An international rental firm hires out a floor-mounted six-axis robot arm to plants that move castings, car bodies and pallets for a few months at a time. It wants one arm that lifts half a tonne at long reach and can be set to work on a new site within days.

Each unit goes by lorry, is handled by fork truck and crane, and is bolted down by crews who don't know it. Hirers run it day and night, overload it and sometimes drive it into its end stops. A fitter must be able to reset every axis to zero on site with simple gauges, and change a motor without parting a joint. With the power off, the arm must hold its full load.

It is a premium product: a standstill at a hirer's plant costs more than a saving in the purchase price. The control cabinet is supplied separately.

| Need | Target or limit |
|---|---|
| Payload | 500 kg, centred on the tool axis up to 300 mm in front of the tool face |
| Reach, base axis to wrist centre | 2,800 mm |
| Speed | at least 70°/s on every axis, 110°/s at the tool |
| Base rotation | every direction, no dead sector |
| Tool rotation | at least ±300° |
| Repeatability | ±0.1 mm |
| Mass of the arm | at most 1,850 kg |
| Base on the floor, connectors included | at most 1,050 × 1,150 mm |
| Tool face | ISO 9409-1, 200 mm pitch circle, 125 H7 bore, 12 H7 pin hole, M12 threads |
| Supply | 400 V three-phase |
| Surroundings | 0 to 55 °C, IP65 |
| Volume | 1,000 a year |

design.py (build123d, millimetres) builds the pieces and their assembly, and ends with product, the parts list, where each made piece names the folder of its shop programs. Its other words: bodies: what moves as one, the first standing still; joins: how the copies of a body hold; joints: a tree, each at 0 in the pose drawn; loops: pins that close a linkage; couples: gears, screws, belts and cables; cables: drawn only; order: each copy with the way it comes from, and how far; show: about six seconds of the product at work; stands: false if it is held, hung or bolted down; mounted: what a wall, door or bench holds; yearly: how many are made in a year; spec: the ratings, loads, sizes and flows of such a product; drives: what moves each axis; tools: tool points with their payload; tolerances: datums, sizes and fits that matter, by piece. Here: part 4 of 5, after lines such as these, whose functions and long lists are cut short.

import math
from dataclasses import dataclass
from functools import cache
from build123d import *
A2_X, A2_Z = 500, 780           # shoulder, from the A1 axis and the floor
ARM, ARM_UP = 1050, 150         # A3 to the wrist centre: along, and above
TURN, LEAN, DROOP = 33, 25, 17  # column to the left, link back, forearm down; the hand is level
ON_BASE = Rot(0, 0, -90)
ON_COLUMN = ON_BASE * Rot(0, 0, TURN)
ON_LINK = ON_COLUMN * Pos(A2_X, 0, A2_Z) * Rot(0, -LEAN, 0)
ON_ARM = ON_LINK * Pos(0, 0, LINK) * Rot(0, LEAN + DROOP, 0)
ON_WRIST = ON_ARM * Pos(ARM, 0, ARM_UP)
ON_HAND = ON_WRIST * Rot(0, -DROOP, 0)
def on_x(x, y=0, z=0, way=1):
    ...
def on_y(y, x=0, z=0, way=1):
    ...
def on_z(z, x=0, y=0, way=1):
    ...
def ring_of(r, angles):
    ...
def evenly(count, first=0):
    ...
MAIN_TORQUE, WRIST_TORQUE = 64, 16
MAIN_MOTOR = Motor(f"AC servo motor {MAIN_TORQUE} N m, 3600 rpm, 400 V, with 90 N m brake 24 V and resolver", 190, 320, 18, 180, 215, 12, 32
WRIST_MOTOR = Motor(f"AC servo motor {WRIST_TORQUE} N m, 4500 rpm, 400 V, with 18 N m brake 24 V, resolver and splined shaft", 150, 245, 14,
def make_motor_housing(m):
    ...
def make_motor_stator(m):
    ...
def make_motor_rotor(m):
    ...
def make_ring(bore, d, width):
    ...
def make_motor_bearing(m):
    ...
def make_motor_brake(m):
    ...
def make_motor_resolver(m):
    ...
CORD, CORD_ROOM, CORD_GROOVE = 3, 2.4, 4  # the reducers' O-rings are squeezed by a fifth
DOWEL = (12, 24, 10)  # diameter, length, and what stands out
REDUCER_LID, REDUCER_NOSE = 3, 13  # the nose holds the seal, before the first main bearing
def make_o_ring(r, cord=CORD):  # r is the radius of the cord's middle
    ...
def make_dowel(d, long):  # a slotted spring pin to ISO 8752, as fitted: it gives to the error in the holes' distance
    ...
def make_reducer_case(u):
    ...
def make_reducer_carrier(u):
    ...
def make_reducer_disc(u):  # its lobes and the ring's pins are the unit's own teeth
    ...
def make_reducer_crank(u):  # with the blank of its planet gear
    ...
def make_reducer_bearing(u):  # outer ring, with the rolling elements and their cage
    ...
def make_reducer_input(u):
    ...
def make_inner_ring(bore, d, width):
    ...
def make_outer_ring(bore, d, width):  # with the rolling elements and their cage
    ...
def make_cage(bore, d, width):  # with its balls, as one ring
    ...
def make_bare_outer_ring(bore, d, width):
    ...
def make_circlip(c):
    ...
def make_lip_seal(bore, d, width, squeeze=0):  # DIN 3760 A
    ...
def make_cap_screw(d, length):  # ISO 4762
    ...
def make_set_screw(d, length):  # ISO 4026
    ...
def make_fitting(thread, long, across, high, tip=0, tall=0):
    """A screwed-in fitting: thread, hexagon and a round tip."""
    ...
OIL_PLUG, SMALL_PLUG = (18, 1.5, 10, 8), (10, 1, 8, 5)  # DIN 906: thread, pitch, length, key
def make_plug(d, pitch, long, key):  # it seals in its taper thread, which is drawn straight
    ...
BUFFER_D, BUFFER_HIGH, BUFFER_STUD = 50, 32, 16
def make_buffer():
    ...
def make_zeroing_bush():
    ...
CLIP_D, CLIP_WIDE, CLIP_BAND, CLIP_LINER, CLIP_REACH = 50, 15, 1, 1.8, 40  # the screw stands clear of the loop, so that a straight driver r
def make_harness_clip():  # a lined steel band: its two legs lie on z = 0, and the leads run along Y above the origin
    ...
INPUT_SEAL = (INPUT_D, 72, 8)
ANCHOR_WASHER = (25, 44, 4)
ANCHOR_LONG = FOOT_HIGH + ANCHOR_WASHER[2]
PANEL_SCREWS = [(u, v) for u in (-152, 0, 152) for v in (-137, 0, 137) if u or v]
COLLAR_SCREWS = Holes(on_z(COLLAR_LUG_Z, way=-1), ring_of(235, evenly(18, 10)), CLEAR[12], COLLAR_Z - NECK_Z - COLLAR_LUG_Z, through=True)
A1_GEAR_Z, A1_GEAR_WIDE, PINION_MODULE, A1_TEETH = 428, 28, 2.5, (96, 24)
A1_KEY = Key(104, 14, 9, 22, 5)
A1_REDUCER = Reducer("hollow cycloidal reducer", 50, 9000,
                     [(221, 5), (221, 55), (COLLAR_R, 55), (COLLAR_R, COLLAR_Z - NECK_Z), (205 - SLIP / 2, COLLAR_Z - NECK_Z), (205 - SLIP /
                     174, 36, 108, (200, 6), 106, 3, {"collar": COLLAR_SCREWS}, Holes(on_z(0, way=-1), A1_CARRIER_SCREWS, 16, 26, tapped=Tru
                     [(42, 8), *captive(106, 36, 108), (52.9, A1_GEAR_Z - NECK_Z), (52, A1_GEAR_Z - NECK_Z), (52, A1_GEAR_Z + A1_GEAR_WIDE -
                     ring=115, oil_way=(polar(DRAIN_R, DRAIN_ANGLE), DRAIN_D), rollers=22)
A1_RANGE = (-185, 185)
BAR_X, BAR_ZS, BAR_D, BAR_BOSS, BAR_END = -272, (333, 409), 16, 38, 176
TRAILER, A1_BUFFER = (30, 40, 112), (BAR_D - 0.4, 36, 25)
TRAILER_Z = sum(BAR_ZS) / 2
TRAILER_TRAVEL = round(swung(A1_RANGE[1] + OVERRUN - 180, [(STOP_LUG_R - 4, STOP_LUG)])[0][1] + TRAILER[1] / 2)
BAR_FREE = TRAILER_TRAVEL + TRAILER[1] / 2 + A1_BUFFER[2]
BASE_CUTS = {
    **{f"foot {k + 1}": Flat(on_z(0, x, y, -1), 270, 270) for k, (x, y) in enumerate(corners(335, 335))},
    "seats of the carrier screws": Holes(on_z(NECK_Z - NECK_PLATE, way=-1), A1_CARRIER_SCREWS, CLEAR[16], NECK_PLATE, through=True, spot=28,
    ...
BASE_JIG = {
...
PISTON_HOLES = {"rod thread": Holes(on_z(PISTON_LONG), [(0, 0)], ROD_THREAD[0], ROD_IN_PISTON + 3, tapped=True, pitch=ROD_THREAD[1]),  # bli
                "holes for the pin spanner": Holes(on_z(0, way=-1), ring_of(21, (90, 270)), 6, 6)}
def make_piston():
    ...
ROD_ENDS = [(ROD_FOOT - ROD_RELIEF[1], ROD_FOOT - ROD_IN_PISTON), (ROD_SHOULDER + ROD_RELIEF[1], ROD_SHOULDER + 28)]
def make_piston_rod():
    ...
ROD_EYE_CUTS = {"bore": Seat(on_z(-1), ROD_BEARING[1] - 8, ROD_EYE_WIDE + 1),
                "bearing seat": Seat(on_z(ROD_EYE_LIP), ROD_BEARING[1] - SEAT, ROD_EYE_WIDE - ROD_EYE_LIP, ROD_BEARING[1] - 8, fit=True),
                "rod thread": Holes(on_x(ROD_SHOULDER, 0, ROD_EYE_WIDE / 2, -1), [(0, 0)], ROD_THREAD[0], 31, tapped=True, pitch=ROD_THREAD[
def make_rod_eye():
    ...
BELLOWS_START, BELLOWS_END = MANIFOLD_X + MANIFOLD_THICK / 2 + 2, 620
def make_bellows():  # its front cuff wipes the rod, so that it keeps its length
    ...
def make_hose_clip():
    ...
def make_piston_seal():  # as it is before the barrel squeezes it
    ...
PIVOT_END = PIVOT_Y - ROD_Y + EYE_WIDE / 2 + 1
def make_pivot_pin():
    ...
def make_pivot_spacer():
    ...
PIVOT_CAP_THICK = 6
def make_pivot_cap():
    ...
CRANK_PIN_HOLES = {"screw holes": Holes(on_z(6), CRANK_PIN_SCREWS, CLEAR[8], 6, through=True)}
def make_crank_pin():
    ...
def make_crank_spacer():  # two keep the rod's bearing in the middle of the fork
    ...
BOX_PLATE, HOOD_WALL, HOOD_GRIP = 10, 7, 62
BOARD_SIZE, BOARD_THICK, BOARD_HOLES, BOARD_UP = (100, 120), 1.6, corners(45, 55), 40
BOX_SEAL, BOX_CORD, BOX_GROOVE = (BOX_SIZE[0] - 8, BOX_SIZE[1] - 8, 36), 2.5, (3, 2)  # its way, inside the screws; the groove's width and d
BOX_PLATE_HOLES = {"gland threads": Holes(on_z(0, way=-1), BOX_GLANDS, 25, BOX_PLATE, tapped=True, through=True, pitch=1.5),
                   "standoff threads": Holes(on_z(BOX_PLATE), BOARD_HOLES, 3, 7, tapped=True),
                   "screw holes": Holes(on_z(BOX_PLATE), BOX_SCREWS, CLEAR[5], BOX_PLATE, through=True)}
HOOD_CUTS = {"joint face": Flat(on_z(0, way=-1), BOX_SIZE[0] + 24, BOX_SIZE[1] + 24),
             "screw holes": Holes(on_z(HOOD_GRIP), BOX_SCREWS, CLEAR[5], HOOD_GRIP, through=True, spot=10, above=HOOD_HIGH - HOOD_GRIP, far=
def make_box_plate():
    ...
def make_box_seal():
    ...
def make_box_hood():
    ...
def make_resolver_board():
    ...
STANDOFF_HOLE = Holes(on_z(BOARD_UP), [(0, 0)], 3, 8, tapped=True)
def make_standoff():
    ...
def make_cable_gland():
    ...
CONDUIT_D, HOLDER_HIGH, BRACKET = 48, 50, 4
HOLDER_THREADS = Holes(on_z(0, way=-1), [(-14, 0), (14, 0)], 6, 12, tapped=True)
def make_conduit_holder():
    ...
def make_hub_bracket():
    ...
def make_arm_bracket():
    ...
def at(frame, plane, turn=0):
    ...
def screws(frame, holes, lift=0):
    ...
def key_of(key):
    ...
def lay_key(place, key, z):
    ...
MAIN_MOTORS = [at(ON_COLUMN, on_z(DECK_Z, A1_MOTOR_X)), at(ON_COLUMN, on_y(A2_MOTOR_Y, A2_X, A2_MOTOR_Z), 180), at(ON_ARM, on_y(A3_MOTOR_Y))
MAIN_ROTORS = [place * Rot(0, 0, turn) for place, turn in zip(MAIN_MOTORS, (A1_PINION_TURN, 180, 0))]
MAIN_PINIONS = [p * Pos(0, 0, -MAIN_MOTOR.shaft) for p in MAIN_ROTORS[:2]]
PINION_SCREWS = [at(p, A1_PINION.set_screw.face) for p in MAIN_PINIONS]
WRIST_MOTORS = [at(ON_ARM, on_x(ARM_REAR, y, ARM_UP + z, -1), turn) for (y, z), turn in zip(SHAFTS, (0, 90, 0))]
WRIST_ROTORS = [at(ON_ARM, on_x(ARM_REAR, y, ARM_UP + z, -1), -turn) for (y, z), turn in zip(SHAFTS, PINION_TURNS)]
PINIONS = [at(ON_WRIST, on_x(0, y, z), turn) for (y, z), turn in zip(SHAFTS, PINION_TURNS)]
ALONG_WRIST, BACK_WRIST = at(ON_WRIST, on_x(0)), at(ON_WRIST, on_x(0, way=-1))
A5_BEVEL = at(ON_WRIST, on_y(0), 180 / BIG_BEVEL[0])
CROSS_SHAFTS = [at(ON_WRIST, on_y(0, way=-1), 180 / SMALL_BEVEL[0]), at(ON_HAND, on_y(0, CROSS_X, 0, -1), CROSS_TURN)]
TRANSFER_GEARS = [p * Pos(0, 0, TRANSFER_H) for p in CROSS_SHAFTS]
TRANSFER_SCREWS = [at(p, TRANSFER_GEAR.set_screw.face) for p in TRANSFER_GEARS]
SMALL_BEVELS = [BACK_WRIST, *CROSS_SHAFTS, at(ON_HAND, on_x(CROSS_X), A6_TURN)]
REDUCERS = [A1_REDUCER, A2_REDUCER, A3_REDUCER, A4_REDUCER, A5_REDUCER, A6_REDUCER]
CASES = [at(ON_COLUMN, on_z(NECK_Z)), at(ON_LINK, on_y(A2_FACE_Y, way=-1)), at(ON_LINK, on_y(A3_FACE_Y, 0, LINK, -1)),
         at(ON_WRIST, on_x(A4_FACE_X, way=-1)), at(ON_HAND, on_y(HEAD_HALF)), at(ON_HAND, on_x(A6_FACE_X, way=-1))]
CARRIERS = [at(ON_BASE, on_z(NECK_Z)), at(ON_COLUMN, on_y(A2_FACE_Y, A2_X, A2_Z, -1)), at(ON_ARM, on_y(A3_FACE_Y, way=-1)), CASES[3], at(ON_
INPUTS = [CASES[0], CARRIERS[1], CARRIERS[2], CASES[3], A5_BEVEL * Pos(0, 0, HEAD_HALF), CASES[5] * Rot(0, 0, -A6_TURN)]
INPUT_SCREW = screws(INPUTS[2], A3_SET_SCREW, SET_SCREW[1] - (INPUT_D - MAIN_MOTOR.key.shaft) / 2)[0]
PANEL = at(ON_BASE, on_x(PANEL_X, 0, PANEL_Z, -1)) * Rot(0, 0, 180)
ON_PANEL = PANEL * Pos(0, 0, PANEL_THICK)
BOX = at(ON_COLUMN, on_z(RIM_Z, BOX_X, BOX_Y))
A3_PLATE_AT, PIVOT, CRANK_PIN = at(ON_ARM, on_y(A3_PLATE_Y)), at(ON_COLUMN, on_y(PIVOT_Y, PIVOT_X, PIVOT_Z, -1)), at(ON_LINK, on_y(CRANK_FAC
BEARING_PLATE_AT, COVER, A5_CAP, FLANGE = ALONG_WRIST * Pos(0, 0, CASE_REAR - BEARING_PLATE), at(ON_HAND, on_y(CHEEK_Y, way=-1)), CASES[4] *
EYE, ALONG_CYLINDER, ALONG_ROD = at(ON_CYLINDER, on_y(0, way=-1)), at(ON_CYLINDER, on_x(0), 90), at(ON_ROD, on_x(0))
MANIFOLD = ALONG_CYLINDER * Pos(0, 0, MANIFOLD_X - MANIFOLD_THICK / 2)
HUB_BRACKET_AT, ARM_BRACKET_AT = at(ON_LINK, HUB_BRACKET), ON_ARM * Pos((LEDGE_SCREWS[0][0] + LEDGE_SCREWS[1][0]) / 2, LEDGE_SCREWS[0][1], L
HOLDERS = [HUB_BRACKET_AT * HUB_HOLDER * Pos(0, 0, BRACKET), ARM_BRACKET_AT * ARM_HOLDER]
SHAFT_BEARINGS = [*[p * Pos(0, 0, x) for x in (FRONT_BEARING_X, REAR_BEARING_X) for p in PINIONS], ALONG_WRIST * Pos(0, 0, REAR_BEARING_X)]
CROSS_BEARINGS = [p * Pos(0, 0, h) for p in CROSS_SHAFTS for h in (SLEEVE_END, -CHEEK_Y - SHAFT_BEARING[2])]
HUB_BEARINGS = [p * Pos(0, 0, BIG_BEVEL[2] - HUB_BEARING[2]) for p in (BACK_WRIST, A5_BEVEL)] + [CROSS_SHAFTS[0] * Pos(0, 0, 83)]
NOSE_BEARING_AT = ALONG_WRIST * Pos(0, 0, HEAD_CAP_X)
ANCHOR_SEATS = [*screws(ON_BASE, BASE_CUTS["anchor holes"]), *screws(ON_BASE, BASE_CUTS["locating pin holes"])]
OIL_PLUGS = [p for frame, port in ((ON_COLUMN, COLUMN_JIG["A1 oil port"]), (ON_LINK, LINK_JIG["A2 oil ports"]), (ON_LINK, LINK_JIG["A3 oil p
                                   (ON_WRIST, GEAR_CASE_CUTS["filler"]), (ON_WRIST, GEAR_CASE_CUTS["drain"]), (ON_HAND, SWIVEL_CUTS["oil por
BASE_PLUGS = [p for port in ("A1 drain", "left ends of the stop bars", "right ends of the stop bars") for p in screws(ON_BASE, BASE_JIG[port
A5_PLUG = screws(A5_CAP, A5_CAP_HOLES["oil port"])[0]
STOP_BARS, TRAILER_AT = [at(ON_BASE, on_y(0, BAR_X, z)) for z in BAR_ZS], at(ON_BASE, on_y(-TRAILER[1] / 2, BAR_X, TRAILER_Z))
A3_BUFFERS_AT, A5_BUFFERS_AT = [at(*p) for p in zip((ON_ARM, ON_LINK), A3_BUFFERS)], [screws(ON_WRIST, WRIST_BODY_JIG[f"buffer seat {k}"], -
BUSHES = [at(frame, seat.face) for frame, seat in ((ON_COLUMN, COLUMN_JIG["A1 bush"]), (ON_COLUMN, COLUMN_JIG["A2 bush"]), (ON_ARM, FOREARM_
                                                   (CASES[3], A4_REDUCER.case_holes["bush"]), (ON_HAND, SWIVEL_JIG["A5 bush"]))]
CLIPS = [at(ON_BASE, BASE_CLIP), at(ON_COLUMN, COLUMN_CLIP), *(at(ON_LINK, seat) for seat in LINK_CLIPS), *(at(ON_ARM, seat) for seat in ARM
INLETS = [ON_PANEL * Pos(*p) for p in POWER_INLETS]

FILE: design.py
# Screws: name, size, length, places. Those on the orange joints are painted with them; those on the reducers are of class 12.9.
SCREWS = {
    "Collar screw": (12, 90, screws(CASES[0], COLLAR_SCREWS)),
    "A1 carrier screw": (16, 60, screws(ON_BASE, BASE_CUTS["seats of the carrier screws"])),
    "A2 case screw": (12, 65, screws(CASES[1], A2_REDUCER.case_holes["case"])),
    "A2 carrier screw": (16, 60, screws(ON_COLUMN, COLUMN_CUTS["A2 carrier holes"])),
    "A3 case screw": (12, 55, screws(CASES[2], A3_REDUCER.case_holes["case"])),
    "A3 carrier screw": (16, 60, screws(ON_ARM, FOREARM_CUTS["A3 carrier holes"], THRUST_RING[2])),
    "A4 case screw": (10, 200, screws(CASES[3], A4_REDUCER.case_holes["case"])),
    "Neck screw": (10, 45, screws(ON_WRIST, WRIST_BODY_CUTS["screw holes"])),
    "A5 case screw": (10, 35, screws(ON_HAND, SWIVEL_CUTS["A5 case holes"])),
    "A5 carrier screw": (12, 100, screws(CARRIERS[4], A5_REDUCER.carrier_holes)),
    "A6 case screw": (8, 40, screws(CASES[5], A6_REDUCER.case_holes["case"])),
    "Flange screw": (10, 30, screws(FLANGE, FLANGE_HOLES["screw holes"])),
    "Main motor screw": (12, 30, [p * Pos(*h, MAIN_MOTOR.flange) for p in MAIN_MOTORS for h in MAIN_MOTOR.holes]),
    "Wrist motor screw": (10, 30, [p * Pos(*h, WRIST_MOTOR.flange) for p in WRIST_MOTORS for h in WRIST_MOTOR.holes]),
    "Motor plate screw": (8, 20, screws(A3_PLATE_AT, A3_PLATE_HOLES["screw holes"])),
    "Bearing plate screw": (6, 25, screws(BEARING_PLATE_AT, BEARING_PLATE_CUTS["sunk screw holes"])),
    "Cover screw": (6, 35, screws(COVER, COVER_CUTS["screw holes"])),
    "A5 cap screw": (5, 12, screws(A5_CAP, A5_CAP_HOLES["screw holes"])),
    "Crank pin screw, thread lock": (8, 16, screws(CRANK_PIN, CRANK_PIN_HOLES["screw holes"])),
    "Pivot cap screw, thread lock": (10, 200, [PIVOT * Pos(*p, PIVOT_END + PIVOT_CAP_THICK) for p in PIVOT_SCREWS]),
    "Panel screw, thread lock": (6, 12, [ON_PANEL * Pos(*p) for p in PANEL_SCREWS]),
    "Inlet screw": (5, 10, [ON_PANEL * Pos(*p, 5) for p in INLET_SCREWS]),
    "Box screw": (5, 80, screws(BOX * Pos(0, 0, BOX_PLATE), HOOD_CUTS["screw holes"])),
    "Board screw": (3, 8, [BOX * Pos(*p, BOX_PLATE + BOARD_UP + BOARD_THICK) for p in BOARD_HOLES]),
    "Bracket screw, thread lock": (8, 16, [*screws(ON_LINK, LINK_CUTS["bracket threads"], BRACKET), *screws(ON_ARM, FOREARM_CUTS["ledge threads"], BRACKET)]),
    "Holder screw, thread lock": (6, 12, [p for holder in HOLDERS for p in screws(holder, HOLDER_THREADS, BRACKET)]),
    "Clip screw, thread lock": (6, 12, [p * Pos(CLIP_REACH, 0, 2 * CLIP_BAND) for p in CLIPS]),
}


def screwed(name):
    d, length, places = SCREWS[name]
    return [place * make_cap_screw(d, length) for place in places]


def reducer_parts(k, kind):
    u, case, carrier = REDUCERS[k], CASES[k], CARRIERS[k]
    return {"bearing": lambda: [case * Pos(0, 0, z) * make_reducer_bearing(u) for z in (REDUCER_NOSE, u.back)],
            "seal": lambda: [case * Pos(0, 0, 6) * make_lip_seal(2 * u.carrier, 2 * u.race, 6)],
            "case ring": lambda: [case * Pos(0, 0, u.case_ring[1]) * make_o_ring(u.case_ring[0])],
            "carrier ring": lambda: [carrier * Pos(0, 0, CORD_ROOM - CORD / 2) * make_o_ring(u.ring)],
            "disc": lambda: [carrier * Pos(0, 0, z) * make_reducer_disc(u) for z in (u.plate + 0.5, u.length / 2 + 0.5)],
            "crank": lambda: [carrier * Pos(*p) * make_reducer_crank(u) for p in ring_of(u.crank_r, evenly(u.cranks))]}[kind]()


if __name__ == "__main__":
    assembly = Compound(children=[
        ON_BASE * make_base_frame(),  # Base frame-1
        ON_BASE * make_cable_tube(),  # Cable tube-1
        *[p * make_stop_bar() for p in STOP_BARS],  # Stop bar
        TRAILER_AT * make_trailing_stop(),  # Trailing stop-1
        *[p * Pos(0, 0, y) * make_ring(*A1_BUFFER) for p in STOP_BARS for y in (-BAR_FREE, BAR_FREE - A1_BUFFER[2])],  # A1 buffer
        *[p * make_plug(*OIL_PLUG) for p in BASE_PLUGS],  # Base plug
        *[p * Pos(0, 0, ANCHOR_WASHER[2]) * make_anchor_bolt() for p in ANCHOR_SEATS],  # Anchor bolt
        *[p * make_ring(*ANCHOR_WASHER) for p in ANCHOR_SEATS],  # Anchor washer
        PANEL * make_connector_panel(),  # Connector panel-1
        INLETS[0] * make_power_inlet(),  # Main power inlet-1
        INLETS[1] * make_power_inlet(),  # Wrist power inlet-1
        ON_PANEL * Pos(*DATA_INLET) * make_fitting(DATA_D, 16, 32, 6, 27, 24),  # Data inlet-1
        ON_PANEL * Pos(*EARTH_STUD) * make_fitting(EARTH_D, 14, 13, 8, 8, 16),  # Earth stud-1
        PANEL * Pos(*EARTH_STUD) * Rot(180, 0, 0) * make_earth_nut(),  # Earth nut-1
        ON_COLUMN * make_rotating_column(),  # Rotating column-1
        ON_LINK * make_link_arm(),  # Link arm-1
        ON_ARM * make_forearm(),  # Forearm-1
        at(ON_ARM, FOREARM_CUTS["seat of the thrust ring"].floor) * make_thrust_ring(),  # Thrust ring-1
        A3_PLATE_AT * make_a3_motor_plate(),  # A3 motor plate-1
        ON_WRIST * make_a4_gear_case(),  # A4 gear case-1
        BEARING_PLATE_AT * make_bearing_plate(),  # Bearing plate-1
        BEARING_PLATE_AT * Pos(*CLOCK_PINS[0], (BEARING_PLATE - CLOCK_PIN[1]) / 2) * make_dowel(*CLOCK_PIN),  # Bearing plate dowel-1
        ON_WRIST * make_wrist_body(),  # Wrist body-1
        ALONG_WRIST * make_head_cap(),  # Head cap-1
        ON_HAND * make_swivel_housing(),  # Swivel housing-1
        COVER * make_wrist_cover(),  # Wrist cover-1
        A5_CAP * make_a5_cap(),  # A5 cap-1
        FLANGE * make_tool_flange(),  # Tool flange-1
        CASES[0] * make_reducer_case(A1_REDUCER),  # A1 reducer case-1
        CARRIERS[0] * make_reducer_carrier(A1_REDUCER),  # A1 reducer carrier-1
        INPUTS[0] * make_reducer_input(A1_REDUCER),  # A1 reducer input-1
        *reducer_parts(0, "bearing"),  # A1 reducer main bearing
        *reducer_parts(0, "seal"),  # A1 reducer shaft seal
        *reducer_parts(0, "case ring"),  # A1 reducer case O-ring
        *reducer_parts(0, "carrier ring"),  # A1 reducer carrier O-ring
        *reducer_parts(0, "disc"),  # A1 reducer cycloid disc
        *reducer_parts(0, "crank"),  # A1 reducer crankshaft
        CASES[1] * make_reducer_case(A2_REDUCER),  # A2 reducer case-1
        CARRIERS[1] * make_reducer_carrier(A2_REDUCER),  # A2 reducer carrier-1
        INPUTS[1] * make_reducer_input(A2_REDUCER),  # A2 reducer input-1
        *reducer_parts(1, "bearing"),  # A2 reducer main bearing
        *reducer_parts(1, "seal"),  # A2 reducer shaft seal
        *reducer_parts(1, "case ring"),  # A2 reducer case O-ring
        *reducer_parts(1, "carrier ring"),  # A2 reducer carrier O-ring
        *reducer_parts(1, "disc"),  # A2 reducer cycloid disc
        *reducer_parts(1, "crank"),  # A2 reducer crankshaft
        CASES[2] * make_reducer_case(A3_REDUCER),  # A3 reducer case-1
        CARRIERS[2] * make_reducer_carrier(A3_REDUCER),  # A3 reducer carrier-1
        INPUTS[2] * make_reducer_input(A3_REDUCER),  # A3 reducer input-1
        *reducer_parts(2, "bearing"),  # A3 reducer main bearing
        *reducer_parts(2, "seal"),  # A3 reducer shaft seal
        *reducer_parts(2, "case ring"),  # A3 reducer case O-ring
        *reducer_parts(2, "carrier ring"),  # A3 reducer carrier O-ring
        *reducer_parts(2, "disc"),  # A3 reducer cycloid disc
        *reducer_parts(2, "crank"),  # A3 reducer crankshaft
        CASES[3] * make_reducer_case(A4_REDUCER),  # A4 reducer case-1
        CARRIERS[3] * make_reducer_carrier(A4_REDUCER),  # A4 reducer carrier-1
        INPUTS[3] * make_reducer_input(A4_REDUCER),  # A4 reducer input-1
        *reducer_parts(3, "bearing"),  # A4 reducer main bearing
        *reducer_parts(3, "seal"),  # A4 reducer shaft seal
        *reducer_parts(3, "case ring"),  # A4 reducer case O-ring
        *reducer_parts(3, "carrier ring"),  # A4 reducer carrier O-ring
        *reducer_parts(3, "disc"),  # A4 reducer cycloid disc
        *reducer_parts(3, "crank"),  # A4 reducer crankshaft
        CASES[4] * make_reducer_case(A5_REDUCER),  # A5 reducer case-1
        CARRIERS[4] * make_reducer_carrier(A5_REDUCER),  # A5 reducer carrier-1
        INPUTS[4] * make_reducer_input(A5_REDUCER),  # A5 reducer input-1
        *reducer_parts(4, "bearing"),  # A5 reducer main bearing
        *reducer_parts(4, "seal"),  # A5 reducer shaft seal
        *reducer_parts(4, "case ring"),  # A5 reducer case O-ring
        *reducer_parts(4, "carrier ring"),  # A5 reducer carrier O-ring
        *reducer_parts(4, "disc"),  # A5 reducer cycloid disc
        *reducer_parts(4, "crank"),  # A5 reducer crankshaft
        CASES[5] * make_reducer_case(A6_REDUCER),  # A6 reducer case-1
        CARRIERS[5] * make_reducer_carrier(A6_REDUCER),  # A6 reducer carrier-1
        INPUTS[5] * make_reducer_input(A6_REDUCER),  # A6 reducer input-1
        *reducer_parts(5, "bearing"),  # A6 reducer main bearing
        *reducer_parts(5, "seal"),  # A6 reducer shaft seal
        *reducer_parts(5, "case ring"),  # A6 reducer case O-ring
        *reducer_parts(5, "carrier ring"),  # A6 reducer carrier O-ring
        *reducer_parts(5, "disc"),  # A6 reducer cycloid disc
        *reducer_parts(5, "crank"),  # A6 reducer crankshaft
        *[p * make_motor_housing(MAIN_MOTOR) for p in MAIN_MOTORS],  # Main motor housing
        *[p * make_motor_stator(MAIN_MOTOR) for p in MAIN_MOTORS],  # Main motor stator
        *[p * make_motor_rotor(MAIN_MOTOR) for p in MAIN_ROTORS],  # Main motor rotor
        *[p * Pos(0, 0, z) * make_motor_bearing(MAIN_MOTOR) for p in MAIN_MOTORS for z in (6, MAIN_MOTOR.brake_z + 36)],  # Main motor bearing
        *[p * Pos(0, 0, MAIN_MOTOR.brake_z + 4) * make_motor_brake(MAIN_MOTOR) for p in MAIN_MOTORS],  # Main motor brake
        *[p * Pos(0, 0, MAIN_MOTOR.brake_z + 62) * make_motor_resolver(MAIN_MOTOR) for p in MAIN_MOTORS],  # Main motor resolver
        *[lay_key(p, MAIN_MOTOR.key, MAIN_MOTOR.key_z) * key_of(MAIN_MOTOR.key) for p in MAIN_ROTORS],  # Main motor key
        *[p * make_motor_housing(WRIST_MOTOR) for p in WRIST_MOTORS],  # Wrist motor housing
        *[p * make_motor_stator(WRIST_MOTOR) for p in WRIST_MOTORS],  # Wrist motor stator
        *[p * make_motor_rotor(WRIST_MOTOR) for p in WRIST_ROTORS],  # Wrist motor rotor
        *[p * Pos(0, 0, z) * make_motor_bearing(WRIST_MOTOR) for p in WRIST_MOTORS for z in (6, WRIST_MOTOR.brake_z + 36)],  # Wrist motor bearing
        *[p * Pos(0, 0, WRIST_MOTOR.brake_z + 4) * make_motor_brake(WRIST_MOTOR) for p in WRIST_MOTORS],  # Wrist motor brake
        *[p * Pos(0, 0, WRIST_MOTOR.brake_z + 62) * make_motor_resolver(WRIST_MOTOR) for p in WRIST_MOTORS],  # Wrist motor resolver
        ON_COLUMN * Pos(0, 0, A1_GEAR_Z) * make_a1_centre_gear(),  # A1 centre gear-1
        MAIN_PINIONS[0] * make_a1_pinion(),  # A1 pinion-1
        MAIN_PINIONS[1] * make_a1_pinion(),  # A2 pinion-1
        *[p * make_set_screw(*SET_SCREW) for p in PINION_SCREWS + TRANSFER_SCREWS + [INPUT_SCREW]],  # Pinion set screw, thread lock
        lay_key(INPUTS[0], *INPUT_KEYS[A1_REDUCER]) * key_of(A1_KEY),  # A1 key-1
        at(ON_COLUMN, on_z(GEAR_ROOM_Z + 13, way=-1)) * make_lip_seal(*TUBE_SEAL),  # Tube seal-1
        INPUTS[2] * Pos(0, 0, -16) * make_lip_seal(*INPUT_SEAL),  # Input seal-1
        CROSS_SHAFTS[0] * Pos(0, 0, 72) * make_lip_seal(*HUB_BEARING[:2], 10),  # A5 seal-1
        *[p * Pos(0, 0, CASE_REAR - BEARING_PLATE) * make_lip_seal(*SHAFT_SEAL) for p in PINIONS],  # Shaft seal
        ALONG_WRIST * Pos(0, 0, GEAR_PLANES[2] - CORE_SHIM[2]) * make_ring(*CORE_SHIM),  # Core shaft shim-1
        *[p * make_dowel(*DOWEL[:2]) for p in screws(ON_WRIST, WRIST_BODY_CUTS["A5 dowel holes"], DOWEL[2] - DOWEL[1])],  # A5 dowel

        ALONG_WRIST * Pos(0, 0, TAIL_BEARING_X - TAIL_CLIP.thick) * make_circlip(TAIL_CLIP),  # Hollow shaft circlip-1
        ALONG_WRIST * Pos(0, 0, CORE_CLIP_X) * make_circlip(CORE_CLIP),  # Core shaft circlip-1
        PINIONS[0] * make_a4_pinion_shaft(),  # A4 pinion shaft-1
        PINIONS[1] * make_a5_pinion_shaft(),  # A5 pinion shaft-1
        PINIONS[2] * make_a6_pinion_shaft(),  # A6 pinion shaft-1
        *[p * Pos(0, 0, LINE_START - ARM) * make_connecting_shaft() for p in PINIONS],  # Connecting shaft
        ALONG_WRIST * Pos(0, 0, GEAR_PLANES[0]) * make_a4_gear(),  # A4 gear-1
        ALONG_WRIST * Pos(0, 0, GEAR_PLANES[1]) * make_a5_gear(),  # A5 gear-1
        ALONG_WRIST * Pos(0, 0, GEAR_PLANES[2]) * make_a6_gear(),  # A6 gear-1
        ALONG_WRIST * make_a5_hollow_shaft(),  # A5 hollow shaft-1
        ALONG_WRIST * make_a6_core_shaft(),  # A6 core shaft-1
        *[lay_key(*k) * key_of(A4_KEY) for k in ((INPUTS[3], *INPUT_KEYS[A4_REDUCER]), *((ALONG_WRIST, *key) for key in HOLLOW_KEYS), (ALONG_WRIST, *CORE_KEYS[0]))],  # Gear key
        lay_key(INPUTS[4], *INPUT_KEYS[A5_REDUCER]) * key_of(A5_INPUT_KEY),  # A5 input key-1
        *[lay_key(p, BEVEL_KEY, BEVEL_KEY_H) * key_of(BEVEL_KEY) for p in SMALL_BEVELS],  # Bevel key
        *[lay_key(p, *CROSS_KEYS[1]) * key_of(TRANSFER_KEY) for p in CROSS_SHAFTS],  # Transfer key
        BACK_WRIST * make_bevel_gear(BIG_BEVEL, HUB_BEARING[0], HOLLOW_KEY, BIG_BEVEL_TAIL),  # A5 driving bevel gear-1
        A5_BEVEL * make_bevel_gear(BIG_BEVEL, HUB_BEARING[0], A5_INPUT_KEY),  # A5 driven bevel gear-1
        *[p * make_bevel_gear(SMALL_BEVEL, 29, BEVEL_KEY) for p in SMALL_BEVELS],  # A6 bevel gear
        *[p * make_bearing_sleeve() for p in CROSS_SHAFTS],  # Bearing sleeve
        *[p * make_cross_shaft() for p in CROSS_SHAFTS],  # Cross shaft
        *[p * make_transfer_gear() for p in TRANSFER_GEARS],  # Transfer gear
        *[p * make_inner_ring(*SHAFT_BEARING) for p in SHAFT_BEARINGS],  # Shaft bearing inner ring
        *[p * make_outer_ring(*SHAFT_BEARING) for p in SHAFT_BEARINGS],  # Shaft bearing outer ring
        *[p * make_inner_ring(*SHAFT_BEARING) for p in CROSS_BEARINGS],  # Cross bearing inner ring
        *[p * make_cage(*SHAFT_BEARING) for p in CROSS_BEARINGS],  # Cross bearing cage
        *[p * make_bare_outer_ring(*SHAFT_BEARING) for p in CROSS_BEARINGS],  # Cross bearing outer ring
        *[p * make_inner_ring(*HUB_BEARING) for p in HUB_BEARINGS],  # Hub bearing inner ring
        *[p * make_outer_ring(*HUB_BEARING) for p in HUB_BEARINGS],  # Hub bearing outer ring
        ALONG_WRIST * Pos(0, 0, TAIL_BEARING_X) * make_inner_ring(*TAIL_BEARING),  # Tail bearing inner ring-1
        ALONG_WRIST * Pos(0, 0, TAIL_BEARING_X) * make_outer_ring(*TAIL_BEARING),  # Tail bearing outer ring-1
        NOSE_BEARING_AT * make_inner_ring(*NOSE_BEARING),  # Nose bearing inner ring-1
        NOSE_BEARING_AT * make_cage(*NOSE_BEARING),  # Nose bearing cage-1
        NOSE_BEARING_AT * make_bare_outer_ring(*NOSE_BEARING),  # Nose bearing outer ring-1
        EYE * Pos(0, 0, -EYE_BEARING[2] / 2) * make_inner_ring(*EYE_BEARING),  # Pivot bearing inner ring-1
        EYE * Pos(0, 0, -EYE_BEARING[2] / 2) * make_outer_ring(*EYE_BEARING),  # Pivot bearing outer ring-1
        at(ON_ROD, on_y(-ROD_BEARING[2] / 2)) * make_inner_ring(*ROD_BEARING),  # Rod bearing inner ring-1
        at(ON_ROD, on_y(-ROD_BEARING[2] / 2)) * make_outer_ring(*ROD_BEARING),  # Rod bearing outer ring-1
        *[ALONG_WRIST * Pos(0, 0, x) * make_ring(NEEDLE[0] + 0.06, *NEEDLE[1:]) for x in NEEDLES_X],  # Needle bearing
        EYE * make_cylinder_eye(),  # Cylinder eye-1
        ALONG_CYLINDER * make_cylinder_barrel(),  # Cylinder barrel-1
        MANIFOLD * make_manifold(),  # Manifold-1
        ALONG_CYLINDER * make_gland(),  # Gland-1
        ALONG_ROD * Pos(0, 0, PISTON_X) * make_piston(),  # Piston-1
        ALONG_ROD * make_piston_rod(),  # Piston rod-1
        at(ON_ROD, on_y(-ROD_EYE_WIDE / 2)) * make_rod_eye(),  # Rod eye-1
        ALONG_CYLINDER * make_bellows(),  # Bellows-1
        ALONG_CYLINDER * Pos(0, 0, BELLOWS_START + 3) * make_hose_clip(),  # Hose clip-1
        ALONG_CYLINDER * Pos(0, 0, GLAND_START + ROD_SEAL[2] + 1) * Rot(180, 0, 0) * make_lip_seal(*ROD_SEAL, 0.7),  # Rod seal-1
        ALONG_ROD * Pos(0, 0, PISTON_X + PISTON_GROOVE + 0.1) * make_piston_seal(),  # Piston seal-1
        ALONG_CYLINDER * Pos(0, 0, GLAND_START + 7.75) * make_o_ring((sum(GLAND_SEAL) + 1) / 2, GLAND_SEAL[1]),  # Gland seal-1
        *[at(MANIFOLD, MANIFOLD_CUTS[f"accumulator port {k}"].face) * make_accumulator() for k in (1, 2, 3)],  # Accumulator
        at(MANIFOLD, MANIFOLD_CUTS["gallery 1"].face) * make_fitting(14, 12, 19, 10, 40, 16),  # Pressure gauge-1
        at(MANIFOLD, MANIFOLD_CUTS["gallery 2"].face) * make_fitting(14, 12, 19, 12, 18, 28),  # Filling valve-1
        at(MANIFOLD, MANIFOLD_CUTS["port of the safety valve"].face) * make_fitting(14, 12, 19, 12, 18, 16),  # Safety valve-1
        at(EYE, EYE_CUTS["breather thread"].face) * make_fitting(8, 7, 12, 24, 14, 16),  # Breather-1
        at(EYE, EYE_CUTS["nipple thread"].face) * make_fitting(6, 5.5, 7, 3, 6.5, 7.5),  # Grease nipple-1
        PIVOT * make_pivot_pin(),  # Pivot pin-1
        PIVOT * make_pivot_spacer(),  # Pivot spacer-1
        PIVOT * Pos(0, 0, PIVOT_END) * make_pivot_cap(),  # Pivot cap-1
        CRANK_PIN * make_crank_pin(),  # Crank pin-1
        *[at(ON_ROD, on_y(s * ROD_BEARING[2] / 2, way=s)) * make_crank_spacer() for s in (1, -1)],  # Crank spacer
        *[at(ON_COLUMN, face) * make_buffer() for face in A2_BUFFERS],  # A2 buffer
        *[p * make_buffer() for p in A3_BUFFERS_AT],  # A3 buffer
        *[p * make_a5_buffer() for p in A5_BUFFERS_AT],  # A5 buffer
        *[p * make_zeroing_bush() for p in BUSHES],  # Zeroing bush
        *[p * make_plug(*OIL_PLUG) for p in OIL_PLUGS],  # Oil plug
        A5_PLUG * make_plug(*SMALL_PLUG),  # A5 oil plug-1
        BOX * make_box_plate(),  # Box plate-1
        BOX * Pos(0, 0, BOX_PLATE) * make_box_hood(),  # Box hood-1
        BOX * Pos(0, 0, BOX_PLATE - BOX_GROOVE[1] + BOX_CORD / 2) * make_box_seal(),  # Box seal-1
        BOX * Pos(0, 0, BOX_PLATE + BOARD_UP) * make_resolver_board(),  # Resolver board-1
        *[BOX * Pos(*p, BOX_PLATE) * make_standoff() for p in BOARD_HOLES],  # Standoff
        *[p * make_cable_gland() for p in screws(BOX, BOX_PLATE_HOLES["gland threads"])],  # Cable gland
        HUB_BRACKET_AT * make_hub_bracket(),  # Hub bracket-1
        ARM_BRACKET_AT * make_arm_bracket(),  # Arm bracket-1
        *[p * make_conduit_holder() for p in HOLDERS],  # Conduit holder
        *[p * make_harness_clip() for p in CLIPS],  # Harness clip
        *screwed("Collar screw"),  # Collar screw
        *screwed("A1 carrier screw"),  # A1 carrier screw
        *screwed("A2 case screw"),  # A2 case screw
        *screwed("A2 carrier screw"),  # A2 carrier screw
        *screwed("A3 case screw"),  # A3 case screw
        *screwed("A3 carrier screw"),  # A3 carrier screw
        *screwed("A4 case screw"),  # A4 case screw
        *screwed("Neck screw"),  # Neck screw
        *screwed("A5 case screw"),  # A5 case screw
        *screwed("A5 carrier screw"),  # A5 carrier screw
        *screwed("A6 case screw"),  # A6 case screw
        *screwed("Flange screw"),  # Flange screw
        *screwed("Main motor screw"),  # Main motor screw
        *screwed("Wrist motor screw"),  # Wrist motor screw
        *screwed("Motor plate screw"),  # Motor plate screw
        *screwed("Bearing plate screw"),  # Bearing plate screw
        *screwed("Cover screw"),  # Cover screw
        *screwed("A5 cap screw"),  # A5 cap screw
        *screwed("Crank pin screw, thread lock"),  # Crank pin screw, thread lock
        *screwed("Pivot cap screw, thread lock"),  # Pivot cap screw, thread lock
        *screwed("Panel screw, thread lock"),  # Panel screw, thread lock
        *screwed("Inlet screw"),  # Inlet screw
        *screwed("Box screw"),  # Box screw
        *screwed("Board screw"),  # Board screw
        *screwed("Bracket screw, thread lock"),  # Bracket screw, thread lock
        *screwed("Holder screw, thread lock"),  # Holder screw, thread lock
        *screwed("Clip screw, thread lock"),  # Clip screw, thread lock
    ])


# ================================================================ product
def n(name, *numbers):
    """Copies by name: those numbered, or all of a screw, or the only one."""
    return [f"{name}-{k}" for k in numbers or range(1, len(SCREWS[name][2]) + 1 if name in SCREWS else 2)]


def ones(*names):
    return [copy for name in names for copy in n(name)]


def point(frame, *p):
    return [round(v, 3) for v in (frame * Pos(*p)).position]


def way(frame, *p):
    return [round(v, 6) for v in (frame * Pos(*p)).position - frame.position]


def male(d, pitch, start, end):
    return {"male": True, "d": d, "pitch": pitch, "from": [0, 0, start], "to": [0, 0, end]}


def female(d, pitch, start, end):
    return {**male(d, pitch, start, end), "male": False}


def tapped(*features):
    return [t for group in features for f in group.values() if getattr(f, "tapped", False) for t in f.threads()]


def made(material, finish, *threads):
    return {"material": material, "finish": finish, **({"threads": [t for group in threads for t in group]} if threads else {})}


def bought(name, material, finish, grams=None, threads=None):
    return {"bought": name, "material": material, "finish": finish, **({"grams": round(grams, 1)} if grams else {}), **({"threads": threads} if threads else {})}


ORANGE, BLACK, STEEL, GROUND = "#f26018 paint", "#18181a paint", "bright steel", "ground steel"
IRON, ALLOY, GEAR_STEEL, SHAFT_STEEL = "ductile iron", "aluminium A356", "case-hardening steel 16MnCr5", "alloy steel 42CrMo4"
MADE = {
    "Base frame": made(IRON, BLACK, tapped(BASE_CUTS, BASE_JIG)),
    "Connector panel": made("mild steel S235", BLACK, tapped(PANEL_HOLES)),
    "Cable tube": made("steel C45", STEEL), "Stop bar": made(SHAFT_STEEL, "blackened steel"), "Trailing stop": made("steel C45", "blackened steel"),
    "A1 centre gear": made(GEAR_STEEL, GROUND), **{f"A{k} pinion": {**made(GEAR_STEEL, GROUND, A1_PINION.set_screw.threads()), "folder": "a1_pinion"} for k in (1, 2)},
    "Rotating column": made(IRON, ORANGE, tapped(COLUMN_CUTS, COLUMN_JIG)),
    "Link arm": made(IRON, ORANGE, tapped(LINK_CUTS, LINK_JIG)),
    "Forearm": made(ALLOY, ORANGE, tapped(FOREARM_CUTS, FOREARM_JIG)), "Thrust ring": made("wear steel 450 HB", STEEL),
    "A3 motor plate": made("aluminium 6061-T6", ORANGE, tapped(A3_PLATE_HOLES)),
    "A4 gear case": made(IRON, ORANGE, tapped(GEAR_CASE_CUTS)),
    "Bearing plate": made("aluminium 6061-T6", ORANGE),
    **{f"A{k} {part}": made(GEAR_STEEL, GROUND) for k in (4, 5, 6) for part in ("pinion shaft", "gear")},
    "Connecting shaft": made(SHAFT_STEEL, "blackened steel"),
    "A5 hollow shaft": made(SHAFT_STEEL, STEEL), "A6 core shaft": made(SHAFT_STEEL, GROUND),
    "Wrist body": made(IRON, ORANGE, tapped(WRIST_BODY_CUTS)),
    "Head cap": made("steel C45", ORANGE),
    "Bearing sleeve": made(SHAFT_STEEL, STEEL), "Cross shaft": made(SHAFT_STEEL, STEEL), "Transfer gear": made(GEAR_STEEL, GROUND, TRANSFER_GEAR.set_screw.threads()),
    "Swivel housing": made(IRON, ORANGE, tapped(SWIVEL_CUTS)),
    "Wrist cover": made(ALLOY, ORANGE), "A5 cap": made("aluminium 6061-T6", ORANGE, tapped(A5_CAP_HOLES)),
    "Tool flange": made(SHAFT_STEEL, "blackened steel", tapped(FLANGE_HOLES)),
    "Cylinder eye": made("structural steel S355", BLACK, tapped(EYE_CUTS)),
    "Cylinder barrel": made("structural steel S355", BLACK, [female(*GLAND_THREAD[:2], BARREL_END, BARREL_END - GLAND_THREAD[2])]),
    "Manifold": made("structural steel S355", BLACK, tapped(MANIFOLD_CUTS)),
    "Gland": made("phosphor bronze", "bronze", [male(*GLAND_THREAD[:2], BARREL_END - 3, BARREL_END - GLAND_THREAD[2])]),
    "Piston": made("phosphor bronze", "bronze", tapped(PISTON_HOLES)),
    "Piston rod": made("hardened shaft steel", "chrome", [male(*ROD_THREAD, *end) for end in ROD_ENDS]),
    "Rod eye": made("structural steel S355", BLACK, tapped(ROD_EYE_CUTS)),
    "Pivot pin": made(SHAFT_STEEL, STEEL), "Pivot spacer": made("steel C45", STEEL), "Pivot cap": made("mild steel S235", BLACK),
    "Crank pin": made(SHAFT_STEEL, "blackened steel"), "Crank spacer": made("steel C45", "blackened steel"),
    "Box plate": made("aluminium 6061-T6", "aluminium", tapped(BOX_PLATE_HOLES)), "Box hood": made(ALLOY, BLACK),
    "Resolver board": made("FR4", "green"),
    "Hub bracket": made("mild steel S235", BLACK), "Arm bracket": made("mild steel S235", "zinc steel"),
}
PAINTED = ("Collar screw", "A2 case screw", "A3 case screw", "A4 case screw", "Neck screw", "A5 case screw", "A6 case screw", "Cover screw", "A5 cap screw")
BRIGHT = ("Crank pin screw, thread lock", "Pivot cap screw, thread lock", "Panel screw, thread lock", "Inlet screw", "Bracket screw, thread lock", "Holder screw, thread lock", "Clip screw, thread lock")
BOUGHT = {name: {"bought": f"ISO4762 M{d}x{length}", "finish": ORANGE if name in PAINTED else "zinc steel" if name in BRIGHT else "blackened steel"} for name, (d, length, _) in SCREWS.items()}
for k, u in enumerate(REDUCERS):
    for part, finish, threads in (("case", ORANGE, tapped(u.case_holes)), ("carrier", STEEL, tapped({"screws": u.carrier_holes})), ("input", GROUND, A3_SET_SCREW.threads() if u is A3_REDUCER else None),
                                  ("main bearing", GROUND, None), ("cycloid disc", GROUND, None), ("crankshaft", GROUND, None)):
        BOUGHT[f"A{k + 1} reducer {part}"] = bought(u.name, "alloy steel", finish, threads=threads)
    for part in ("shaft seal", "case O-ring", "carrier O-ring"):
        BOUGHT[f"A{k + 1} reducer {part}"] = bought(u.name, "rubber FKM", "black rubber")
for size, m, grams in (("Main", MAIN_MOTOR, (11000, 16000, 14000, 500, 5000, 400)), ("Wrist", WRIST_MOTOR, (5200, 5300, 3800, 380, 1900, 400))):
    for part, material, finish, g in zip(("housing", "stator", "rotor", "bearing", "brake", "resolver"), ("aluminium", "electrical steel and copper", *["steel"] * 4),
                                         ("#222325 paint", "copper", STEEL, GROUND, "blackened steel", STEEL), grams):
        BOUGHT[f"{size} motor {part}"] = bought(m.name, material, finish, g)
for name, key in (("Main motor key", MAIN_MOTOR.key), ("A1 key", A1_KEY), ("Gear key", A4_KEY), ("A5 input key", A5_INPUT_KEY), ("Bevel key", BEVEL_KEY), ("Transfer key", TRANSFER_KEY)):
    BOUGHT[name] = bought(key.name, "steel C45", STEEL)
CAGED = ("Cross", "Nose")
for name, kind, size in (("Shaft", "sealed ball bearing 6005-2RS", SHAFT_BEARING), ("Hub", "ball bearing 6913", HUB_BEARING), ("Tail", "ball bearing 6810", TAIL_BEARING), ("Nose", "ball bearing 6001", NOSE_BEARING),
                         ("Cross", "ball bearing 6005 C3", SHAFT_BEARING), ("Pivot", "sealed roller bearing NNF 5012", EYE_BEARING), ("Rod", "sealed roller bearing NNF 5010", ROD_BEARING)):
    for part in ("inner ring", "outer ring", *["cage"] * (name in CAGED)):
        BOUGHT[f"{name} bearing {part}"] = bought("%s, %d x %d x %d" % (kind, *size), "bearing steel", GROUND)
for name, ring in (("Hollow shaft circlip", TAIL_CLIP), ("Core shaft circlip", CORE_CLIP)):
    BOUGHT[name] = {**bought(ring.name, "spring steel", "blackened spring steel"), "flexible": True}
for name, (d, pitch, long, _), finish in (("Oil plug", OIL_PLUG, ORANGE), ("Base plug", OIL_PLUG, BLACK), ("A5 oil plug", SMALL_PLUG, ORANGE)):
    BOUGHT[name] = bought(f"taper screw plug DIN906 M{d}x{pitch}", "steel", finish, threads=[male(d, pitch, 0, -long)])
for name, size in (("Tube seal", TUBE_SEAL), ("Input seal", INPUT_SEAL), ("Shaft seal", SHAFT_SEAL), ("A5 seal", (*HUB_BEARING[:2], 10))):
    BOUGHT[name] = bought("rotary shaft seal %d x %d x %d, type A, fkm" % size, "rubber FKM", "black rubber")
BOUGHT.update({
    "Anchor bolt": {"bought": f"ISO4017 M24x{ANCHOR_LONG}"},  # M24 x 65 in truth, the rest of it in the bedplate
    "Earth nut": {"bought": f"ISO4032 M{EARTH_D}"}, "A5 dowel": bought("slotted spring pin ISO 8752 %d x %d, heavy duty, 104.1 kN" % DOWEL[:2], "spring steel", "blackened steel"),
    "Bearing plate dowel": bought("slotted spring pin ISO 8752 %d x %d, heavy duty, 70.2 kN" % CLOCK_PIN, "spring steel", "blackened steel"),
    "Zeroing bush": bought("headed drill bush DIN 172 A, 8 x 12 x 16", "hardened steel", GROUND),
    "Core shaft shim": bought("shim pack DIN988 25 x 35, 3 thick, chosen to fit", "steel", STEEL),
    "Box seal": bought("O-ring 158 x 2.5, 70 Shore", "rubber NBR", "black rubber"),
    "Pinion set screw, thread lock": {"bought": "ISO4026 M%dx%d" % SET_SCREW},
    "Anchor washer": {"bought": "ISO7089 M24"},
    "Main power inlet": bought("modular heavy-duty connector, 9 poles 690 V 100 A, 6 brake poles and earth, with housing", "aluminium", "dark grey paint", 800),
    "Wrist power inlet": bought("modular heavy-duty connector, 9 poles 690 V 40 A, 6 brake poles and earth, with housing", "aluminium", "dark grey paint", 700),
    "Data inlet": bought("circular data connector M25, 17 poles", "brass", "nickel", 90, [male(DATA_D, 1.5, 0, -16)]),
    "Earth stud": bought("earth stud M8", "brass", "brass", threads=[male(EARTH_D, 1.25, 0, -14)]),
    "A5 driving bevel gear": bought("hardened mitre gear, module 2.5, 32 teeth, long hub, bore 50", "case-hardened steel", GROUND),
    "A5 driven bevel gear": bought("hardened mitre gear, module 2.5, 32 teeth, bore 28", "case-hardened steel", GROUND),
    "A6 bevel gear": bought("hardened mitre gear, module 2.5, 20 teeth, face 12, bore 16", "case-hardened steel", GROUND),
    "Needle bearing": bought("drawn cup needle bearing HK2520, 25 x 32 x 20", "bearing steel", STEEL, 33),
    "Bellows": bought("rod bellows 76 to 36", "rubber CR", "black rubber"), "Hose clip": bought("worm-drive hose clip 70 to 90, band 9", "stainless steel", "stainless steel"),

    "Rod seal": bought("hydraulic rod seal 36 x 46 x 8, polyurethane u-cup, 400 bar", "TPU", "black rubber"),
    "Piston seal": bought("hydraulic piston seal 63 x 52 x 4.2, polyurethane with energiser, 400 bar", "TPU", "black rubber"), "Gland seal": bought("O-ring 60 x 2.5, 90 Shore", "rubber NBR", "black rubber"),
    "Accumulator": bought("diaphragm accumulator 1 l, 400 bar, nitrogen at 168 bar, M18 x 1.5 with captive seal", "steel", BLACK, 5200, [male(18, 1.5, 0, -14)]),
    "Pressure gauge": bought("pressure gauge 40, 0 to 600 bar, M14 x 1.5 with captive seal", "steel", BLACK, 90, [male(14, 1.5, 0, -12)]),
    "Filling valve": bought("filling valve 400 bar, M14 x 1.5 with captive seal", "steel", "zinc steel", threads=[male(14, 1.5, 0, -12)]),
    "Safety valve": bought("safety valve, set to 400 bar, M14 x 1.5 with captive seal", "steel", BLACK, threads=[male(14, 1.5, 0, -12)]),
    "Grease nipple": bought("straight grease nipple M6", "zinc steel", "zinc steel", 3.1, [male(6, 1, 0, -5.5)]),
    "Breather": bought("breather M8 x 1", "steel", "zinc steel", threads=[male(8, 1, 0, -7)]),
    "A1 buffer": bought("polyurethane spring %g x %g x %g, 90 Shore" % A1_BUFFER, "polyurethane rubber", "black rubber"),
    **{f"A{k} buffer": bought(f"polyurethane stop buffer {BUFFER_D} x {BUFFER_HIGH}, stud M10", "steel and polyurethane", "black rubber", 110, [male(10, 1.5, 0, -BUFFER_STUD)]) for k in (2, 3)},
    "A5 buffer": bought("polyurethane buffer plug 25.4 x 13.5, 90 Shore", "polyurethane rubber", "black rubber"),
    "Harness clip": bought(f"rubber-lined P-clip {CLIP_D}, band {CLIP_WIDE}, for M6", "steel and EPDM", "black rubber", 30),
    "Standoff": bought("hexagon standoff M3 x 40, male and female", "brass", "nickel", threads=[male(3, 0.5, 0, -6), *STANDOFF_HOLE.threads()]),
    "Cable gland": bought("brass cable gland M25 x 1.5 with multiple insert, IP68", "brass", "nickel", threads=[male(25, 1.5, 0, -8)]),
    "Conduit holder": bought("conduit holder, size 48", "PA6", "black plastic", threads=HOLDER_THREADS.threads()),
})


def motor(size, k):
    """The fixed parts of one motor."""
    return [f"{size} motor {part}-{k}" for part in ("housing", "stator", "brake", "resolver")]


def motor_bearings(size, k):
    return n(f"{size} motor bearing", 2 * k - 1, 2 * k)


def rotor(size, k):
    return [f"{size} motor rotor-{k}"] + [f"Main motor key-{k}"] * (size == "Main")


def motor_screws(size, k):
    return n(f"{size} motor screw", *range(4 * k - 3, 4 * k + 1))


def case(k):
    return ones(f"A{k} reducer case", f"A{k} reducer shaft seal", f"A{k} reducer case O-ring") + n(f"A{k} reducer main bearing", 1, 2)


def carrier(k):
    return ones(f"A{k} reducer carrier", f"A{k} reducer carrier O-ring") + n(f"A{k} reducer cycloid disc", 1, 2) + n(f"A{k} reducer crankshaft", *range(1, REDUCERS[k - 1].cranks + 1))


def inner(name, *numbers):
    return n(f"{name} bearing inner ring", *numbers)


def outer(name, *numbers):
    return n(f"{name} bearing outer ring", *numbers)


def clip(*numbers):
    return n("Harness clip", *numbers) + n("Clip screw, thread lock", *numbers)


SET_SCREWS = n("Pinion set screw, thread lock", 1, 2, 3, 4, 5)
BODIES = {
    "base": ones("Base frame"),
    "trailing stop": ones("Trailing stop"),
    "column": ones("Rotating column", "Collar screw", "A2 carrier screw", "Tube seal", "Pivot pin", "Pivot spacer", "Pivot cap", "Pivot cap screw, thread lock", "Box plate", "Box hood", "Resolver board", "Box screw", "Box seal", "Board screw")
    + case(1) + carrier(2) + motor("Main", 1) + motor("Main", 2) + motor_bearings("Main", 1) + motor_bearings("Main", 2) + motor_screws("Main", 1) + motor_screws("Main", 2) + inner("Pivot")
    + n("A2 buffer", 1, 2) + n("Oil plug", 1) + n("Standoff", 1, 2, 3, 4) + n("Cable gland", 1, 2) + n("Zeroing bush", 1, 2) + clip(2),
    "A1 input": ones("A1 reducer input", "A1 key", "A1 centre gear"),
    "A2 input": ones("A2 reducer input"),
    **{f"A{k} rotor": rotor("Main", k) + [f"A{k} pinion-1", SET_SCREWS[k - 1]] for k in (1, 2)},
    "link": ones("Link arm", "A2 case screw", "A3 case screw", "Crank pin", "Crank pin screw, thread lock", "Hub bracket", "Conduit holder") + n("Oil plug", 2, 3, 4, 5) + case(2) + case(3) + inner("Rod")
    + n("Bracket screw, thread lock", 1, 2) + n("Holder screw, thread lock", 1, 2) + n("Crank spacer", 1, 2) + n("A3 buffer", 2) + clip(3, 4),
    "cylinder": ones("Cylinder eye", "Cylinder barrel", "Manifold", "Gland", "Bellows", "Hose clip", "Rod seal", "Gland seal", "Pressure gauge", "Filling valve", "Safety valve", "Breather", "Grease nipple")
    + n("Accumulator", 1, 2, 3) + outer("Pivot"),
    "rod": ones("Piston rod", "Piston", "Piston seal", "Rod eye") + outer("Rod"),
    "forearm": ones("Forearm", "Thrust ring", "A3 carrier screw", "A3 motor plate", "Motor plate screw", "Wrist motor screw", "A4 gear case", "Bearing plate", "Bearing plate screw", "Bearing plate dowel", "A4 case screw", "Arm bracket", "Input seal", "A3 buffer")
    + carrier(3) + case(4) + motor("Main", 3) + motor_screws("Main", 3) + motor("Wrist", 1) + motor("Wrist", 2) + motor("Wrist", 3) + outer("Shaft", *range(1, 8)) + motor_bearings("Main", 3) + n("Wrist motor bearing", 1, 2, 4)
    + n("Oil plug", 6, 7) + n("Shaft seal", 1, 2, 3) + n("Conduit holder", 2) + n("Bracket screw, thread lock", 3, 4) + n("Holder screw, thread lock", 3, 4) + n("Zeroing bush", 3, 4) + clip(5, 6),
    "A3 rotor": rotor("Main", 3) + n("A3 reducer input") + [SET_SCREWS[4]],
    **{f"A{k + 3} rotor": rotor("Wrist", k) + n("Connecting shaft", k) + n(f"A{k + 3} pinion shaft") + inner("Shaft", k, k + 3) for k in (1, 2, 3)},
    **{f"A{k + 3} motor bearing": motor_bearings("Wrist", k)[:1] for k in (2, 3)},
    "A6 rear motor bearing": motor_bearings("Wrist", 3)[1:],
    "A4 input": ones("A4 reducer input", "A4 gear", "Gear key"),
    "wrist": ones("Wrist body", "Neck screw", "Head cap", "A5 carrier screw", "Bearing sleeve") + n("A5 dowel", 1, 2) + n("A5 buffer", 1, 2) + carrier(4) + carrier(5)
    + outer("Tail") + outer("Nose") + outer("Hub", 1, 2) + inner("Hub", 3) + outer("Cross", 1, 2) + n("Cross bearing cage", 2),
    "nose cage": n("Nose bearing cage"), "cross cage": n("Cross bearing cage"),
    "A5 shaft": ones("A5 hollow shaft", "A5 gear", "A5 driving bevel gear", "Hollow shaft circlip") + n("Gear key", 2, 3) + n("Needle bearing", 1, 2) + inner("Tail") + inner("Hub", 1),
    "A6 shaft": ones("A6 core shaft", "A6 gear", "A6 bevel gear", "Bevel key", "Core shaft shim", "Core shaft circlip") + n("Gear key", 4) + inner("Shaft", 7) + inner("Nose"),
    "A5 input": ones("A5 reducer input", "A5 input key", "A5 driven bevel gear") + inner("Hub", 2),
    **{f"{name} cross shaft": [f"{part}-{k}" for part in ("Cross shaft", "Transfer gear", "Transfer key")] + [SET_SCREWS[k + 1]] + n("A6 bevel gear", k + 1) + n("Bevel key", k + 1) + inner("Cross", 2 * k - 1, 2 * k)
       for k, name in ((1, "first"), (2, "second"))},
    "hand": ones("Swivel housing", "Wrist cover", "Cover screw", "A5 case screw", "A5 cap", "A5 cap screw", "A5 oil plug", "A6 case screw", "A5 seal") + n("Oil plug", 8) + n("Zeroing bush", 5) + case(5) + case(6)
    + n("Bearing sleeve", 2) + outer("Hub", 3) + outer("Cross", 3, 4) + n("Cross bearing cage", 3, 4),
    "A6 input": n("A6 reducer input") + n("A6 bevel gear", 4) + n("Bevel key", 4),
    "flange": ones("Tool flange", "Flange screw") + carrier(6),
}


def hinge(name, on, moves, place, limits=None):
    """A hinge about the place's Z."""
    return {"name": name, "type": "hinge", "on": on, "moves": moves, "at": point(place, 0, 0, 0), "axis": way(place, 0, 0, 1), **({"range": list(limits)} if limits else {})}


A2_NOW, A3_NOW = -90 - LEAN, 90 + LEAN + DROOP
JOINTS = [
    hinge("A1", "base", "column", CASES[0], [a - TURN for a in A1_RANGE]),
    hinge("A2", "column", "link", at(ON_LINK, on_y(A2_FACE_Y)), [a - A2_NOW for a in A2_RANGE]),
    hinge("A3", "link", "forearm", at(ON_ARM, on_y(A3_FACE_Y)), [a - A3_NOW for a in A3_RANGE]),
    hinge("A4", "forearm", "wrist", at(ON_WRIST, on_x(A4_FACE_X)), (-350, 350)),
    hinge("A5", "wrist", "hand", at(ON_WRIST, on_y(0)), [a + DROOP for a in A5_RANGE]),
    hinge("A6", "hand", "flange", FLANGE, (-350, 350)),
    # It lies free on its bars; toward either end of A1 the collar's lug takes it along.
    {"name": "trailing stop", "type": "slide", "on": "base", "moves": "trailing stop", "at": point(ON_BASE, BAR_X, 0, TRAILER_Z), "axis": way(ON_BASE, 0, 1, 0), "range": [-TRAILER_TRAVEL, TRAILER_TRAVEL]},
    hinge("cylinder pivot", "column", "cylinder", EYE),
    {"name": "piston", "type": "slide", "on": "cylinder", "moves": "rod", "at": point(ON_CYLINDER, GLAND_START, 0, 0), "axis": way(ON_CYLINDER, 1, 0, 0),
     "range": [round(BARREL_START - PISTON_X - SPAN, 1), round(GLAND_START - PISTON_X - PISTON_LONG - SPAN, 1)]},
    hinge("A1 input", "column", "A1 input", INPUTS[0]), hinge("A1 rotor", "column", "A1 rotor", MAIN_ROTORS[0]),
    hinge("A2 input", "column", "A2 input", at(ON_COLUMN, on_y(A2_FACE_Y, A2_X, A2_Z))), hinge("A2 rotor", "column", "A2 rotor", MAIN_ROTORS[1]),
    hinge("A3 rotor", "forearm", "A3 rotor", MAIN_ROTORS[2]),
    hinge("A4 rotor", "forearm", "A4 rotor", PINIONS[0] * Pos(0, 0, CASE_FLOOR)),
    *[hinge(name, on, moves, PINIONS[k] * Pos(0, 0, ARM_REAR - ARM - 15)) for k, name, on, moves in (
        (1, "A5 rotor with A4", "forearm", "A5 motor bearing"), (1, "A5 rotor", "A5 motor bearing", "A5 rotor"),
        (2, "A6 rotor with A4", "forearm", "A6 motor bearing"), (2, "A6 rotor with A5", "A6 motor bearing", "A6 rear motor bearing"), (2, "A6 rotor", "A6 rear motor bearing", "A6 rotor"))],
    hinge("A4 input", "forearm", "A4 input", ALONG_WRIST * Pos(0, 0, CASE_FRONT)),
    hinge("A5 shaft", "wrist", "A5 shaft", ALONG_WRIST * Pos(0, 0, A4_FACE_X)), hinge("A5 input", "wrist", "A5 input", INPUTS[4]),
    hinge("A6 shaft with A5", "wrist", "nose cage", NOSE_BEARING_AT), hinge("A6 shaft", "nose cage", "A6 shaft", NOSE_BEARING_AT),
    hinge("first cross shaft with A5", "wrist", "cross cage", CROSS_BEARINGS[0]), hinge("first cross shaft", "cross cage", "first cross shaft", CROSS_BEARINGS[0]),
    hinge("second cross shaft", "hand", "second cross shaft", CROSS_SHAFTS[1] * Pos(0, 0, HEAD_HALF)),
    hinge("A6 input", "hand", "A6 input", at(ON_HAND, on_x(SWIVEL_FRONT))),
]


def geared(follows, drive, ratio, *between):
    return {"follows": follows, "drive": drive, "ratio": ratio, "between": list(between)}


STAGES = {k: wheel / pinion for k, (wheel, pinion) in enumerate((A1_TEETH, (A2_TEETH, A1_TEETH[1]), (1, 1), *WRIST_TEETH), 1)}  # between each motor and its reducer
COUPLES = [
    *[{**geared(f"A{k} {'rotor' if k == 3 else 'input'}", f"A{k}", u.ratio, f"A{k} reducer input-1", f"A{k} reducer {'case' if u.covered else 'carrier'}-1"), "unit": True} for k, u in enumerate(REDUCERS, 1)],
    geared("A1 rotor", "A1 input", -STAGES[1], "A1 pinion-1", "A1 centre gear-1"),
    geared("A2 rotor", "A2 input", STAGES[2], "A2 pinion-1", "A2 reducer input-1"),
    geared("A4 rotor", "A4 input", -STAGES[4], "A4 pinion shaft-1", "A4 gear-1"),
    geared("A5 shaft", "A5 input", 1, "A5 driving bevel gear-1", "A5 driven bevel gear-1"),
    geared("A5 rotor", "A5 shaft", -STAGES[5], "A5 pinion shaft-1", "A5 gear-1"),
    geared("second cross shaft", "A6 input", -1, "A6 bevel gear-3", "A6 bevel gear-4"),
    geared("first cross shaft", "second cross shaft", -1, *n("Transfer gear", 1, 2)),
    {**geared("first cross shaft with A5", "A5", -1, *n("Transfer gear", 1, 2)), "planet": True},
    *[couple for share in ("", " with A5") for couple in (geared(f"A6 shaft{share}", f"first cross shaft{share}", 1, "A6 bevel gear-1", "A6 bevel gear-2"),
                                                          geared(f"A6 rotor{share}", f"A6 shaft{share}", -STAGES[6], "A6 pinion shaft-1", "A6 gear-1"))],
    *[geared(f"A{k} rotor with A4", "A4", -STAGES[k], f"A{k} pinion shaft-1", f"A{k} gear-1") for k in (5, 6)],
]


def drive(k, speed, peak=None, **more):
    """The gearing passes 0.8 of the motor's torque, up to the reducer's rating; at its peak the drive gives 2.5 times that rating."""
    u, (motor, copy, torque) = REDUCERS[k - 1], ("Main", k, MAIN_TORQUE) if k < 4 else ("Wrist", k - 3, WRIST_TORQUE)
    rated = min(round(0.8 * torque * STAGES[k] * u.ratio, -1), u.rating)
    return {"joint": f"A{k}", "by": [f"{motor} motor stator-{copy}", f"{motor} motor rotor-{copy}"], "rated": rated, "peak": peak or 2.5 * u.rating, "speed": speed, "brake": True, **more}


# With 500 kg at 350 from the flange, A2 holds 13.2 kN m, A3 10.3 and A5 3.1 at the worst; their motors give 15.4, 12.8 and 3.6 for as long as they like.
# On A6 the small bevel gears set the peak, at 45 N m; its motor turns with A4 as well as with A5.
DRIVES = [drive(1, 90), drive(2, 72), drive(3, 80), drive(4, 90), drive(5, 90, **{"with": "A4"}), drive(6, 130, 3600, **{"with": "A5"})]


def pressed(*pairs):
    return [[a, b, "press"] for parts, seats in pairs for a, b in zip(parts, seats * (len(parts) if len(seats) == 1 else 1))]


PINION_SHAFTS = ones("A4 pinion shaft", "A5 pinion shaft", "A6 pinion shaft")
